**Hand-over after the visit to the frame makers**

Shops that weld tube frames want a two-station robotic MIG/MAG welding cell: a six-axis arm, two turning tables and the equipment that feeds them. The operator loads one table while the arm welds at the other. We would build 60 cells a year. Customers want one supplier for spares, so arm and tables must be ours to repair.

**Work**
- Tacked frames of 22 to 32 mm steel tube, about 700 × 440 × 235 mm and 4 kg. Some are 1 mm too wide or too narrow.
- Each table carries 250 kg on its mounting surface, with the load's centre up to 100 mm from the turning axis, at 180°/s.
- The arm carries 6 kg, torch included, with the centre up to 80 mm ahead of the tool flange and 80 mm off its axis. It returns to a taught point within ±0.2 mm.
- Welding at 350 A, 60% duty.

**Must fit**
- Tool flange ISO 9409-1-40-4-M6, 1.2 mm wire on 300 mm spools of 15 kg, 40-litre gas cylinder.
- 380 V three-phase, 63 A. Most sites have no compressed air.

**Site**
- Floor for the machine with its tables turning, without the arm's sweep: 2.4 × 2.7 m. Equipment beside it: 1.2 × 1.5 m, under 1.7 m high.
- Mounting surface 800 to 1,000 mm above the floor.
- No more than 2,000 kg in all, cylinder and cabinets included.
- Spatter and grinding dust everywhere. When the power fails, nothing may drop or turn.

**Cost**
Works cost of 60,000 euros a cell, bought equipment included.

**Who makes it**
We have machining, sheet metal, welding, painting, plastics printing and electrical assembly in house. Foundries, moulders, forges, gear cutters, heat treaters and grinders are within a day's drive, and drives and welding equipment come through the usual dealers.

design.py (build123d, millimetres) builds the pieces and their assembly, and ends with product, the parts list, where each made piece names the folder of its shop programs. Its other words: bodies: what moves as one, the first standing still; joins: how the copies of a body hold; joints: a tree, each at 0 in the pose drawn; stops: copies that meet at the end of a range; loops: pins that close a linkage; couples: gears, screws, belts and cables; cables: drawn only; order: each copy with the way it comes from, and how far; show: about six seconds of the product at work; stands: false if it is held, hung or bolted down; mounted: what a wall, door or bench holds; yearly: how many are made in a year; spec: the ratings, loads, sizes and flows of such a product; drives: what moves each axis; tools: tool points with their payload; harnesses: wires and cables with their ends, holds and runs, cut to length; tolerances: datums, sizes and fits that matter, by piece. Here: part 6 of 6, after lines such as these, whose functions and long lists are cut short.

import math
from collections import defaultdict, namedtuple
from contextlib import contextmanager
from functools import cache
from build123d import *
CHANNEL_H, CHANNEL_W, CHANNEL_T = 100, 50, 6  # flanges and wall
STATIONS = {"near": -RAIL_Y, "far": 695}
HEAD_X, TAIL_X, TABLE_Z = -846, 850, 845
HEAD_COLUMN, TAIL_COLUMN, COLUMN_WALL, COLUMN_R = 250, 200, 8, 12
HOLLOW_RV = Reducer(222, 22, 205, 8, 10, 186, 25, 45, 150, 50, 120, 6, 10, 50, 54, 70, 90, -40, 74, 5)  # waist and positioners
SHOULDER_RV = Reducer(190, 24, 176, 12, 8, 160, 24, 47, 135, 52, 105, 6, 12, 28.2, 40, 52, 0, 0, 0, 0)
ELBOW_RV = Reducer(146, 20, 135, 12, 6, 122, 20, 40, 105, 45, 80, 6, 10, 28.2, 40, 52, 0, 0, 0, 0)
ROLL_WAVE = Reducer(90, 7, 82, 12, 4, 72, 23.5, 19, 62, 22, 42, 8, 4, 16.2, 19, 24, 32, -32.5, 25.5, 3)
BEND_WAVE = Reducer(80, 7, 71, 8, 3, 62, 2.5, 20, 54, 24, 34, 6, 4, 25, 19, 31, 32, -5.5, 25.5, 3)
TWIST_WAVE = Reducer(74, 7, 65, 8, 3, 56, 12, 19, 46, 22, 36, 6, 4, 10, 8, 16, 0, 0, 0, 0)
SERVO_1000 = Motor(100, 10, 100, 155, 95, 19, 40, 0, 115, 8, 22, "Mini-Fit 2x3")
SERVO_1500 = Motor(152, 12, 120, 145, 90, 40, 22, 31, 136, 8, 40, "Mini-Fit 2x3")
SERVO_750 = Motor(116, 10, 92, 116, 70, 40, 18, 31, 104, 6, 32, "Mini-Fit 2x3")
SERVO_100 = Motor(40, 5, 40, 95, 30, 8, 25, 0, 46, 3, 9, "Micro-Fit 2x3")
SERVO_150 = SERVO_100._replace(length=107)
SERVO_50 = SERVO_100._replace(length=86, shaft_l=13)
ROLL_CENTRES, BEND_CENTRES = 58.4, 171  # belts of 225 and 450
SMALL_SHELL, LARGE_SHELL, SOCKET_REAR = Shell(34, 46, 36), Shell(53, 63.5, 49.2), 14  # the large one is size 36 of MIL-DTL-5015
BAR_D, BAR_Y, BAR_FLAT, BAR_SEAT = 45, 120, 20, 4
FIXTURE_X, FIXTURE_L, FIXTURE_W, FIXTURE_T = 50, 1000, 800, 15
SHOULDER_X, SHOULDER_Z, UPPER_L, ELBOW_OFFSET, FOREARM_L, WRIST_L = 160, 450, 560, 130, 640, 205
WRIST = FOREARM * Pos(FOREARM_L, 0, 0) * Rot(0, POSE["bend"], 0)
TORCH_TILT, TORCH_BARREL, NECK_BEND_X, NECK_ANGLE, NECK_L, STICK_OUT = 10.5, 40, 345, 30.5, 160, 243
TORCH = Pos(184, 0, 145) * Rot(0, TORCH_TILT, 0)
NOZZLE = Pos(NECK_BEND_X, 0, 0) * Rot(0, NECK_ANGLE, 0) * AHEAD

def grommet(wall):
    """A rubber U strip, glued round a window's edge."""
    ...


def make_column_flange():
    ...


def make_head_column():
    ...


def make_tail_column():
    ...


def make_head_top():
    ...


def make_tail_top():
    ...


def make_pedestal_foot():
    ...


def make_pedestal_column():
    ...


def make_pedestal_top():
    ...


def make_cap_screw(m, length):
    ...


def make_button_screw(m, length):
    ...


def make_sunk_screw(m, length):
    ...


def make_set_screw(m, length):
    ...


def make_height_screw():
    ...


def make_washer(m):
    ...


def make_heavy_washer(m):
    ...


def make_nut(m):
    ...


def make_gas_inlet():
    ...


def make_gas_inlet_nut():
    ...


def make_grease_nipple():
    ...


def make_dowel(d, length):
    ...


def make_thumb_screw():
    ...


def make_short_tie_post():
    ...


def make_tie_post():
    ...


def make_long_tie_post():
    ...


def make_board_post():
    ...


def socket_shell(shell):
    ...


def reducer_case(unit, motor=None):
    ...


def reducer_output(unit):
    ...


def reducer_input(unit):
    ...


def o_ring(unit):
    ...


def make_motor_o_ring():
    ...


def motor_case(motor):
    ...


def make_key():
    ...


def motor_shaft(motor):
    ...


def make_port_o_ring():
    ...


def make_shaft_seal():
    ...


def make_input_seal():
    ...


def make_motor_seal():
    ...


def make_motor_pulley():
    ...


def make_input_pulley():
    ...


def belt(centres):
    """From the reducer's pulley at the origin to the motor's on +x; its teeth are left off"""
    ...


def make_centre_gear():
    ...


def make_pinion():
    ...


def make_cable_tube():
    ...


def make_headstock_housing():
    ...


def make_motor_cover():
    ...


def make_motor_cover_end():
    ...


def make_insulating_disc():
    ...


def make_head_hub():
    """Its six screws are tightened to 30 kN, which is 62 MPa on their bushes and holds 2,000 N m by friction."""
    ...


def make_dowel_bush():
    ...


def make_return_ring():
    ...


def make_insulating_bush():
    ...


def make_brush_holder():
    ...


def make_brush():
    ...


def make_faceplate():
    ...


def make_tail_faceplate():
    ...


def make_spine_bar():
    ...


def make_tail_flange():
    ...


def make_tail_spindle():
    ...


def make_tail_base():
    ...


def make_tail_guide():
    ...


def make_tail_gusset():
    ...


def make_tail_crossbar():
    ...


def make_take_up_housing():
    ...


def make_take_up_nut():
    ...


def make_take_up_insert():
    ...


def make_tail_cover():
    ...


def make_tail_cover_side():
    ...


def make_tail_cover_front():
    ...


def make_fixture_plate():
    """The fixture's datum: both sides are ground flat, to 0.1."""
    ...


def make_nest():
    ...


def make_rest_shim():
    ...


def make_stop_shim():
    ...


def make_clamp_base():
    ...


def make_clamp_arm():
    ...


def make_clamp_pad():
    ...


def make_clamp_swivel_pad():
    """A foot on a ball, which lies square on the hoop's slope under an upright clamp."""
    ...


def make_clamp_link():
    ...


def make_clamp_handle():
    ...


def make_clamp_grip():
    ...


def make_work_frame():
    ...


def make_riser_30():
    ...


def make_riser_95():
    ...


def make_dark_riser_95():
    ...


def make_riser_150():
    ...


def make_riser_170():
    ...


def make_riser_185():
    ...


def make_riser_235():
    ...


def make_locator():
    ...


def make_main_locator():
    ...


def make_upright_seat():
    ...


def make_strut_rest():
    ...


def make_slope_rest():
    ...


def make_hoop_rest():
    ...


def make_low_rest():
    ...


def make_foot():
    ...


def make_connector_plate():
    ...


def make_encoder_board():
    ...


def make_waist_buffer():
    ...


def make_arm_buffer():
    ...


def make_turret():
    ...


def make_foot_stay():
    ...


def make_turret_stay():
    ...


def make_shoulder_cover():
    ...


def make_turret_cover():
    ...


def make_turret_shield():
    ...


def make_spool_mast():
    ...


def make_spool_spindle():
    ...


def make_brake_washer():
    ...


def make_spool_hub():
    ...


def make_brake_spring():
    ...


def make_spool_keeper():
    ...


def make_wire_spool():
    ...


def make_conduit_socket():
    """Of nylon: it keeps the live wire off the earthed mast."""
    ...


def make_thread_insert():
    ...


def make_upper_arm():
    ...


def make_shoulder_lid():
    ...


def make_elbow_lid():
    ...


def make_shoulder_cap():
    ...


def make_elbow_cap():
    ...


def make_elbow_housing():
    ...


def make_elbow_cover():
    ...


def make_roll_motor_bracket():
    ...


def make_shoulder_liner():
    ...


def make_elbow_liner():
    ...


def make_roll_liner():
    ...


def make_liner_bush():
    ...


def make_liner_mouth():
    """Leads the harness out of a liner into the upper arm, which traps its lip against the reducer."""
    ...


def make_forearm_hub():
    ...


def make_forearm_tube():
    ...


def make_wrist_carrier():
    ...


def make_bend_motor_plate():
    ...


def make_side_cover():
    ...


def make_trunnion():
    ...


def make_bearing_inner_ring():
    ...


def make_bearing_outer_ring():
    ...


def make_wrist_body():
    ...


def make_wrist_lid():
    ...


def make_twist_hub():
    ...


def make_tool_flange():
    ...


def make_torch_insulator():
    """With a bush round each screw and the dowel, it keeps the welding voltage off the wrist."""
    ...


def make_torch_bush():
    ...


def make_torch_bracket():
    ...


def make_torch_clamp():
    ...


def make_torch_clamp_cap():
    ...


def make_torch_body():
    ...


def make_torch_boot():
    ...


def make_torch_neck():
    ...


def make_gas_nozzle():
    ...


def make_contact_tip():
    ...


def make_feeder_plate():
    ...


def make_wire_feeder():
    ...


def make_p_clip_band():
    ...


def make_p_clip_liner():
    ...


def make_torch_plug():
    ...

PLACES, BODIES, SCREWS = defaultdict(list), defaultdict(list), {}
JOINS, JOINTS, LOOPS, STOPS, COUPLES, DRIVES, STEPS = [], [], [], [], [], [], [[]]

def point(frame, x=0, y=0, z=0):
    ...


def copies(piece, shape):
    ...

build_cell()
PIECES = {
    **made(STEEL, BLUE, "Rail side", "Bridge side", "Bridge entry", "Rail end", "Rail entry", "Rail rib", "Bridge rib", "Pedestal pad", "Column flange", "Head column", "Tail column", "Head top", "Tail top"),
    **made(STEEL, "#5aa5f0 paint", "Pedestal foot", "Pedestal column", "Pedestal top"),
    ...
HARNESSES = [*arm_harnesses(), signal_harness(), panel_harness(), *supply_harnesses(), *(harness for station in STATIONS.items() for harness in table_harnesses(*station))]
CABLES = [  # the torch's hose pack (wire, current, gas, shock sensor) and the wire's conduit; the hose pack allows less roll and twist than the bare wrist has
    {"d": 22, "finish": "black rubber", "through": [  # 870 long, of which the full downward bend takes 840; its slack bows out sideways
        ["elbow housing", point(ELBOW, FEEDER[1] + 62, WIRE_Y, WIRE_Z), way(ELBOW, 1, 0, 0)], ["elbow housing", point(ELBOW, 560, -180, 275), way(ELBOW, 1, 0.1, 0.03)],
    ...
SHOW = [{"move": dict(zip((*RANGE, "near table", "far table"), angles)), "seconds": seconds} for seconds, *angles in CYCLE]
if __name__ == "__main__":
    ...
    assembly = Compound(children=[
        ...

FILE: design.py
        *copies("Dowel 10x30", make_dowel(10, 30)),  # Dowel 10x30
        *copies("Column flange", make_column_flange()),  # Column flange
        *copies("Head column", make_head_column()),  # Head column
        *copies("Head top", make_head_top()),  # Head top
        *copies("Column grommet", grommet(COLUMN_WALL)),  # Column grommet
        *copies("Bridge grommet", grommet(CHANNEL_T)),  # Bridge grommet
        *copies("Washer M16", make_washer(16)),  # Washer M16
        *copies("Cap screw M16x40", make_cap_screw(16, 40)),  # Cap screw M16x40
        *copies("Tail column", make_tail_column()),  # Tail column
        *copies("Tail top", make_tail_top()),  # Tail top
        *copies("Dowel 10x40", make_dowel(10, 40)),  # Dowel 10x40
        *copies("Pedestal foot", make_pedestal_foot()),  # Pedestal foot
        *copies("Pedestal column", make_pedestal_column()),  # Pedestal column
        *copies("Pedestal top", make_pedestal_top()),  # Pedestal top
        *copies("Turret", make_turret()),  # Turret
        *copies("Shaft seal", make_shaft_seal()),  # Shaft seal
        *copies("Hollow reducer case", reducer_case(HOLLOW_RV)),  # Hollow reducer case
        *copies("Hollow reducer output", reducer_output(HOLLOW_RV)),  # Hollow reducer output
        *copies("Hollow reducer input", reducer_input(HOLLOW_RV)),  # Hollow reducer input
        *copies("Hollow reducer O-ring", o_ring(HOLLOW_RV)),  # Hollow reducer O-ring
        *copies("Centre gear", make_centre_gear()),  # Centre gear
        *copies("Cap screw M5x16", make_cap_screw(5, 16)),  # Cap screw M5x16
        *copies("Cable tube", make_cable_tube()),  # Cable tube
        *copies("Cap screw M10x40", make_cap_screw(10, 40)),  # Cap screw M10x40
        *copies("Motor O-ring", make_motor_o_ring()),  # Motor O-ring
        *copies("Servo 1000 W", motor_case(SERVO_1000)),  # Servo 1000 W
        *copies("Servo 1000 W shaft", motor_shaft(SERVO_1000)),  # Servo 1000 W shaft
        *copies("Servo 1000 W seal", make_motor_seal()),  # Servo 1000 W seal
        *copies("Key", make_key()),  # Key
        *copies("Pinion", make_pinion()),  # Pinion
        *copies("Set screw M5x5", make_set_screw(5, 5)),  # Set screw M5x5
        *copies("Cap screw M8x20", make_cap_screw(8, 20)),  # Cap screw M8x20
        *copies("Grease nipple", make_grease_nipple()),  # Grease nipple
        *copies("Set screw M6x8", make_set_screw(6, 8)),  # Set screw M6x8
        *copies("Foot", make_foot()),  # Foot
        *copies("Dowel 20x70", make_dowel(20, 70)),  # Dowel 20x70
        *copies("Waist buffer", make_waist_buffer()),  # Waist buffer
        *copies("Cap screw M10x35", make_cap_screw(10, 35)),  # Cap screw M10x35
        *copies("Foot stay", make_foot_stay()),  # Foot stay
        *copies("Turret stay", make_turret_stay()),  # Turret stay
        *copies("Tie post", make_tie_post()),  # Tie post
        *copies("Shoulder reducer case", reducer_case(SHOULDER_RV, SERVO_1500)),  # Shoulder reducer case
        *copies("Shoulder reducer output", reducer_output(SHOULDER_RV)),  # Shoulder reducer output
        *copies("Shoulder reducer input", reducer_input(SHOULDER_RV)),  # Shoulder reducer input
        *copies("Shoulder reducer seal", make_input_seal()),  # Shoulder reducer seal
        *copies("Servo 1500 W", motor_case(SERVO_1500)),  # Servo 1500 W
        *copies("Servo 1500 W shaft", motor_shaft(SERVO_1500)),  # Servo 1500 W shaft
        *copies("Cap screw M8x25", make_cap_screw(8, 25)),  # Cap screw M8x25
        *copies("Shoulder O-ring", o_ring(SHOULDER_RV)),  # Shoulder O-ring
        *copies("Shoulder liner", make_shoulder_liner()),  # Shoulder liner
        *copies("Liner bush", make_liner_bush()),  # Liner bush
        *copies("Cap screw M8x40", make_cap_screw(8, 40)),  # Cap screw M8x40
        *copies("Upper arm", make_upper_arm()),  # Upper arm
        *copies("Dowel 16x50", make_dowel(16, 50)),  # Dowel 16x50
        *copies("Arm buffer", make_arm_buffer()),  # Arm buffer
        *copies("Liner mouth", make_liner_mouth()),  # Liner mouth
        *copies("Port O-ring", make_port_o_ring()),  # Port O-ring
        *copies("Heavy washer M12", make_heavy_washer(12)),  # Heavy washer M12
        *copies("Cap screw M12x45", make_cap_screw(12, 45)),  # Cap screw M12x45
        *copies("Elbow housing", make_elbow_housing()),  # Elbow housing
        *copies("Elbow reducer case", reducer_case(ELBOW_RV, SERVO_750)),  # Elbow reducer case
        *copies("Elbow reducer output", reducer_output(ELBOW_RV)),  # Elbow reducer output
        *copies("Elbow reducer input", reducer_input(ELBOW_RV)),  # Elbow reducer input
        *copies("Elbow reducer seal", make_input_seal()),  # Elbow reducer seal
        *copies("Servo 750 W", motor_case(SERVO_750)),  # Servo 750 W
        *copies("Servo 750 W shaft", motor_shaft(SERVO_750)),  # Servo 750 W shaft
        *copies("Cap screw M6x20", make_cap_screw(6, 20)),  # Cap screw M6x20
        *copies("Elbow O-ring", o_ring(ELBOW_RV)),  # Elbow O-ring
        *copies("Elbow liner", make_elbow_liner()),  # Elbow liner
        *copies("Cap screw M6x35", make_cap_screw(6, 35)),  # Cap screw M6x35
        *copies("Roll reducer case", reducer_case(ROLL_WAVE)),  # Roll reducer case
        *copies("Roll reducer output", reducer_output(ROLL_WAVE)),  # Roll reducer output
        *copies("Roll reducer input", reducer_input(ROLL_WAVE)),  # Roll reducer input
        *copies("Input pulley", make_input_pulley()),  # Input pulley
        *copies("Cap screw M3x16", make_cap_screw(3, 16)),  # Cap screw M3x16
        *copies("Cap screw M4x16", make_cap_screw(4, 16)),  # Cap screw M4x16
        *copies("Roll motor bracket", make_roll_motor_bracket()),  # Roll motor bracket
        *copies("Servo 150 W", motor_case(SERVO_150)),  # Servo 150 W
        *copies("Servo 150 W shaft", motor_shaft(SERVO_150)),  # Servo 150 W shaft
        *copies("Cap screw M3x8", make_cap_screw(3, 8)),  # Cap screw M3x8
        *copies("Motor pulley", make_motor_pulley()),  # Motor pulley
        *copies("Set screw M3x5", make_set_screw(3, 5)),  # Set screw M3x5
        *copies("Cap screw M4x12", make_cap_screw(4, 12)),  # Cap screw M4x12
        *copies("Roll belt", belt(ROLL_CENTRES)),  # Roll belt
        *copies("Heavy washer M10", make_heavy_washer(10)),  # Heavy washer M10
        *copies("Forearm hub", make_forearm_hub()),  # Forearm hub
        *copies("Roll liner", make_roll_liner()),  # Roll liner
        *copies("Forearm tube", make_forearm_tube()),  # Forearm tube
        *copies("Sunk screw M6x16", make_sunk_screw(6, 16)),  # Sunk screw M6x16
        *copies("Wrist carrier", make_wrist_carrier()),  # Wrist carrier
        *copies("Cap screw M5x20", make_cap_screw(5, 20)),  # Cap screw M5x20
        *copies("Wrist body", make_wrist_body()),  # Wrist body
        *copies("Bend reducer case", reducer_case(BEND_WAVE)),  # Bend reducer case
        *copies("Bend reducer output", reducer_output(BEND_WAVE)),  # Bend reducer output
        *copies("Bend reducer input", reducer_input(BEND_WAVE)),  # Bend reducer input
        *copies("Cap screw M3x12", make_cap_screw(3, 12)),  # Cap screw M3x12
        *copies("Cap screw M4x20", make_cap_screw(4, 20)),  # Cap screw M4x20
        *copies("Bearing outer ring", make_bearing_outer_ring()),  # Bearing outer ring
        *copies("Bearing inner ring", make_bearing_inner_ring()),  # Bearing inner ring
        *copies("Trunnion", make_trunnion()),  # Trunnion
        *copies("Cap screw M4x10", make_cap_screw(4, 10)),  # Cap screw M4x10
        *copies("Bend motor plate", make_bend_motor_plate()),  # Bend motor plate
        *copies("Servo 100 W", motor_case(SERVO_100)),  # Servo 100 W
        *copies("Servo 100 W shaft", motor_shaft(SERVO_100)),  # Servo 100 W shaft
        *copies("Long tie post", make_long_tie_post()),  # Long tie post
        *copies("Nut M4", make_nut(4)),  # Nut M4
        *copies("Cap screw M3x10", make_cap_screw(3, 10)),  # Cap screw M3x10
        *copies("Bend belt", belt(BEND_CENTRES)),  # Bend belt
        *copies("Short tie post", make_short_tie_post()),  # Short tie post
        *copies("Twist reducer case", reducer_case(TWIST_WAVE, SERVO_50)),  # Twist reducer case
        *copies("Twist reducer output", reducer_output(TWIST_WAVE)),  # Twist reducer output
        *copies("Twist reducer input", reducer_input(TWIST_WAVE)),  # Twist reducer input
        *copies("Servo 50 W", motor_case(SERVO_50)),  # Servo 50 W
        *copies("Servo 50 W shaft", motor_shaft(SERVO_50)),  # Servo 50 W shaft
        *copies("Dowel 4x12", make_dowel(4, 12)),  # Dowel 4x12
        *copies("Twist hub", make_twist_hub()),  # Twist hub
        *copies("Dowel 6x30", make_dowel(6, 30)),  # Dowel 6x30
        *copies("Tool flange", make_tool_flange()),  # Tool flange
        *copies("Connector plate", make_connector_plate()),  # Connector plate
        *copies("Arm power socket", socket_shell(LARGE_SHELL)),  # Arm power socket
        *copies("Cap screw M3x6", make_cap_screw(3, 6)),  # Cap screw M3x6
        *copies("Arm signal socket", socket_shell(SMALL_SHELL)),  # Arm signal socket
        *copies("Gas inlet", make_gas_inlet()),  # Gas inlet
        *copies("Gas inlet nut", make_gas_inlet_nut()),  # Gas inlet nut
        *copies("Board post", make_board_post()),  # Board post
        *copies("Encoder board", make_encoder_board()),  # Encoder board
        *copies("Shoulder cover", make_shoulder_cover()),  # Shoulder cover
        *copies("Turret shield", make_turret_shield()),  # Turret shield
        *copies("Turret cover", make_turret_cover()),  # Turret cover
        *copies("Shoulder lid", make_shoulder_lid()),  # Shoulder lid
        *copies("Sunk screw M4x10", make_sunk_screw(4, 10)),  # Sunk screw M4x10
        *copies("Shoulder cap", make_shoulder_cap()),  # Shoulder cap
        *copies("Elbow lid", make_elbow_lid()),  # Elbow lid
        *copies("Elbow cap", make_elbow_cap()),  # Elbow cap
        *copies("Elbow cover", make_elbow_cover()),  # Elbow cover
        *copies("Side cover", make_side_cover()),  # Side cover
        *copies("Wrist lid", make_wrist_lid()),  # Wrist lid
        *copies("Button screw M3x8", make_button_screw(3, 8)),  # Button screw M3x8
        *copies("Spool mast", make_spool_mast()),  # Spool mast
        *copies("Spool spindle", make_spool_spindle()),  # Spool spindle
        *copies("Conduit socket", make_conduit_socket()),  # Conduit socket
        *copies("Thread insert", make_thread_insert()),  # Thread insert
        *copies("Cap screw M5x12", make_cap_screw(5, 12)),  # Cap screw M5x12
        *copies("Brake washer", make_brake_washer()),  # Brake washer
        *copies("Spool hub", make_spool_hub()),  # Spool hub
        *copies("Dowel 9x30", make_dowel(9, 30)),  # Dowel 9x30
        *copies("Brake spring", make_brake_spring()),  # Brake spring
        *copies("Cap screw M10x20", make_cap_screw(10, 20)),  # Cap screw M10x20
        *copies("Wire spool", make_wire_spool()),  # Wire spool
        *copies("Spool keeper", make_spool_keeper()),  # Spool keeper
        *copies("Thumb screw", make_thumb_screw()),  # Thumb screw
        *copies("Feeder plate", make_feeder_plate()),  # Feeder plate
        *copies("Sunk screw M5x16", make_sunk_screw(5, 16)),  # Sunk screw M5x16
        *copies("Wire feeder", make_wire_feeder()),  # Wire feeder
        *copies("Cap screw M6x16", make_cap_screw(6, 16)),  # Cap screw M6x16
        *copies("P-clip band", make_p_clip_band()),  # P-clip band
        *copies("P-clip liner", make_p_clip_liner()),  # P-clip liner
        *copies("Torch plug", make_torch_plug()),  # Torch plug
        *copies("Torch insulator", make_torch_insulator()),  # Torch insulator
        *copies("Torch bracket", make_torch_bracket()),  # Torch bracket
        *copies("Torch bush", make_torch_bush()),  # Torch bush
        *copies("Cap screw M6x25", make_cap_screw(6, 25)),  # Cap screw M6x25
        *copies("Torch clamp", make_torch_clamp()),  # Torch clamp
        *copies("Dowel 6x12", make_dowel(6, 12)),  # Dowel 6x12
        *copies("Cap screw M6x40", make_cap_screw(6, 40)),  # Cap screw M6x40
        *copies("Torch neck", make_torch_neck()),  # Torch neck
        *copies("Torch body", make_torch_body()),  # Torch body
        *copies("Torch boot", make_torch_boot()),  # Torch boot
        *copies("Gas nozzle", make_gas_nozzle()),  # Gas nozzle
        *copies("Contact tip", make_contact_tip()),  # Contact tip
        *copies("Torch clamp cap", make_torch_clamp_cap()),  # Torch clamp cap
        *copies("Cap screw M5x35", make_cap_screw(5, 35)),  # Cap screw M5x35
        *copies("Headstock housing", make_headstock_housing()),  # Headstock housing
        *copies("Cap screw M12x40", make_cap_screw(12, 40)),  # Cap screw M12x40
        *copies("Insulating disc", make_insulating_disc()),  # Insulating disc
        *copies("Head hub", make_head_hub()),  # Head hub
        *copies("Dowel bush", make_dowel_bush()),  # Dowel bush
        *copies("Return ring", make_return_ring()),  # Return ring
        *copies("Sunk screw M6x20", make_sunk_screw(6, 20)),  # Sunk screw M6x20
        *copies("Insulating bush", make_insulating_bush()),  # Insulating bush
        *copies("Cap screw M10x120", make_cap_screw(10, 120)),  # Cap screw M10x120
        *copies("Faceplate", make_faceplate()),  # Faceplate
        *copies("Spine bar", make_spine_bar()),  # Spine bar
        *copies("Dowel 6x24", make_dowel(6, 24)),  # Dowel 6x24
        *copies("Cap screw M10x25", make_cap_screw(10, 25)),  # Cap screw M10x25
        *copies("Brush holder", make_brush_holder()),  # Brush holder
        *copies("Brush", make_brush()),  # Brush
        *copies("Motor cover", make_motor_cover()),  # Motor cover
        *copies("Motor cover end", make_motor_cover_end()),  # Motor cover end
        *copies("Table power socket", socket_shell(SMALL_SHELL)),  # Table power socket
        *copies("Nut M3", make_nut(3)),  # Nut M3
        *copies("Table signal socket", socket_shell(SMALL_SHELL)),  # Table signal socket
        *copies("Button screw M5x10", make_button_screw(5, 10)),  # Button screw M5x10
        *copies("Tail flange", make_tail_flange()),  # Tail flange
        *copies("Tail spindle", make_tail_spindle()),  # Tail spindle
        *copies("Tail faceplate", make_tail_faceplate()),  # Tail faceplate
        *copies("Cap screw M10x50", make_cap_screw(10, 50)),  # Cap screw M10x50
        *copies("Tail base", make_tail_base()),  # Tail base
        *copies("Tail guide", make_tail_guide()),  # Tail guide
        *copies("Tail gusset", make_tail_gusset()),  # Tail gusset
        *copies("Take-up housing", make_take_up_housing()),  # Take-up housing
        *copies("Take-up insert", make_take_up_insert()),  # Take-up insert
        *copies("Take-up nut", make_take_up_nut()),  # Take-up nut
        *copies("Height screw", make_height_screw()),  # Height screw
        *copies("Nut M16", make_nut(16)),  # Nut M16
        *copies("Tail crossbar", make_tail_crossbar()),  # Tail crossbar
        *copies("Cap screw M8x35", make_cap_screw(8, 35)),  # Cap screw M8x35
        *copies("Set screw M10x10", make_set_screw(10, 10)),  # Set screw M10x10
        *copies("Set screw M8x60", make_set_screw(8, 60)),  # Set screw M8x60
        *copies("Nut M8", make_nut(8)),  # Nut M8
        *copies("Tail cover", make_tail_cover()),  # Tail cover
        *copies("Tail cover side", make_tail_cover_side()),  # Tail cover side
        *copies("Tail cover front", make_tail_cover_front()),  # Tail cover front
        *copies("Fixture plate", make_fixture_plate()),  # Fixture plate
        *copies("Dark riser 95", make_dark_riser_95()),  # Dark riser 95
        *copies("Riser 95", make_riser_95()),  # Riser 95
        *copies("Riser 170", make_riser_170()),  # Riser 170
        *copies("Riser 185", make_riser_185()),  # Riser 185
        *copies("Riser 150", make_riser_150()),  # Riser 150
        *copies("Riser 235", make_riser_235()),  # Riser 235
        *copies("Riser 30", make_riser_30()),  # Riser 30
        *copies("Rest shim", make_rest_shim()),  # Rest shim
        *copies("Stop shim", make_stop_shim()),  # Stop shim
        *copies("Cap screw M6x30", make_cap_screw(6, 30)),  # Cap screw M6x30
        *copies("Locator", make_locator()),  # Locator
        *copies("Main locator", make_main_locator()),  # Main locator
        *copies("Upright seat", make_upright_seat()),  # Upright seat
        *copies("Strut rest", make_strut_rest()),  # Strut rest
        *copies("Slope rest", make_slope_rest()),  # Slope rest
        *copies("Hoop rest", make_hoop_rest()),  # Hoop rest
        *copies("Low rest", make_low_rest()),  # Low rest
        *copies("Nest", make_nest()),  # Nest
        *copies("Sunk screw M8x30", make_sunk_screw(8, 30)),  # Sunk screw M8x30
        *copies("Cap screw M10x30", make_cap_screw(10, 30)),  # Cap screw M10x30
        *copies("Work frame", make_work_frame()),  # Work frame
        *copies("Clamp base", make_clamp_base()),  # Clamp base
        *copies("Clamp handle", make_clamp_handle()),  # Clamp handle
        *copies("Clamp grip", make_clamp_grip()),  # Clamp grip
        *copies("Clamp link", make_clamp_link()),  # Clamp link
        *copies("Clamp arm", make_clamp_arm()),  # Clamp arm
        *copies("Clamp pad", make_clamp_pad()),  # Clamp pad
        *copies("Clamp swivel pad", make_clamp_swivel_pad()),  # Clamp swivel pad
    ])

product = {
    "name": "Two-station robotic welding cell",
    "yearly": 60,
    "pieces": PIECES,
    "bodies": dict(BODIES),
    "joins": JOINS,
    # Hub, faceplates and bars of a table are screwed up and aligned on a surface plate; their pin holes are then reamed together through the faceplates, and they stay a set
    "tolerances": {"together": [["Head hub", "Faceplate"], ["Faceplate", "Spine bar"], ["Spine bar", "Tail faceplate"]]},
    "joints": JOINTS,
    "loops": LOOPS,
    "stops": STOPS,
    "couples": COUPLES,
    "drives": DRIVES,
    "tools": [{"on": "Tool flange-1", "at": point(WRIST, WRIST_L), "payload_kg": 6},
              *[{"on": f"Fixture plate-{k + 1}", "at": [FIXTURE_X, y, TABLE_Z + BAR_FLAT + FIXTURE_T], "payload_kg": 250} for k, y in enumerate(STATIONS.values())]],
    "harnesses": HARNESSES,
    "cables": CABLES,
    "order": STEPS[0],
    "show": SHOW,
    "stands": False,
    "mounted": [*(f"Floor plate-{k + 1}" for k in range(len(PLACES["Floor plate"]))), "Rack sill-1", "Rack sill-2"],  # the base is anchored; the rack only stands on the floor
    "spec": {"grams": 1800000,
             "volts": 380,
             "mates": [["Tool flange-1", "PCD 40"]],
             "flows": [{"of": "shielding gas", "bar": 0.2, "in": point(WRIST * TORCH, -50), "out": point(WRIST * TORCH * NOZZLE, 6, 0, NECK_L + 52), "bore": 2.5}]},
}
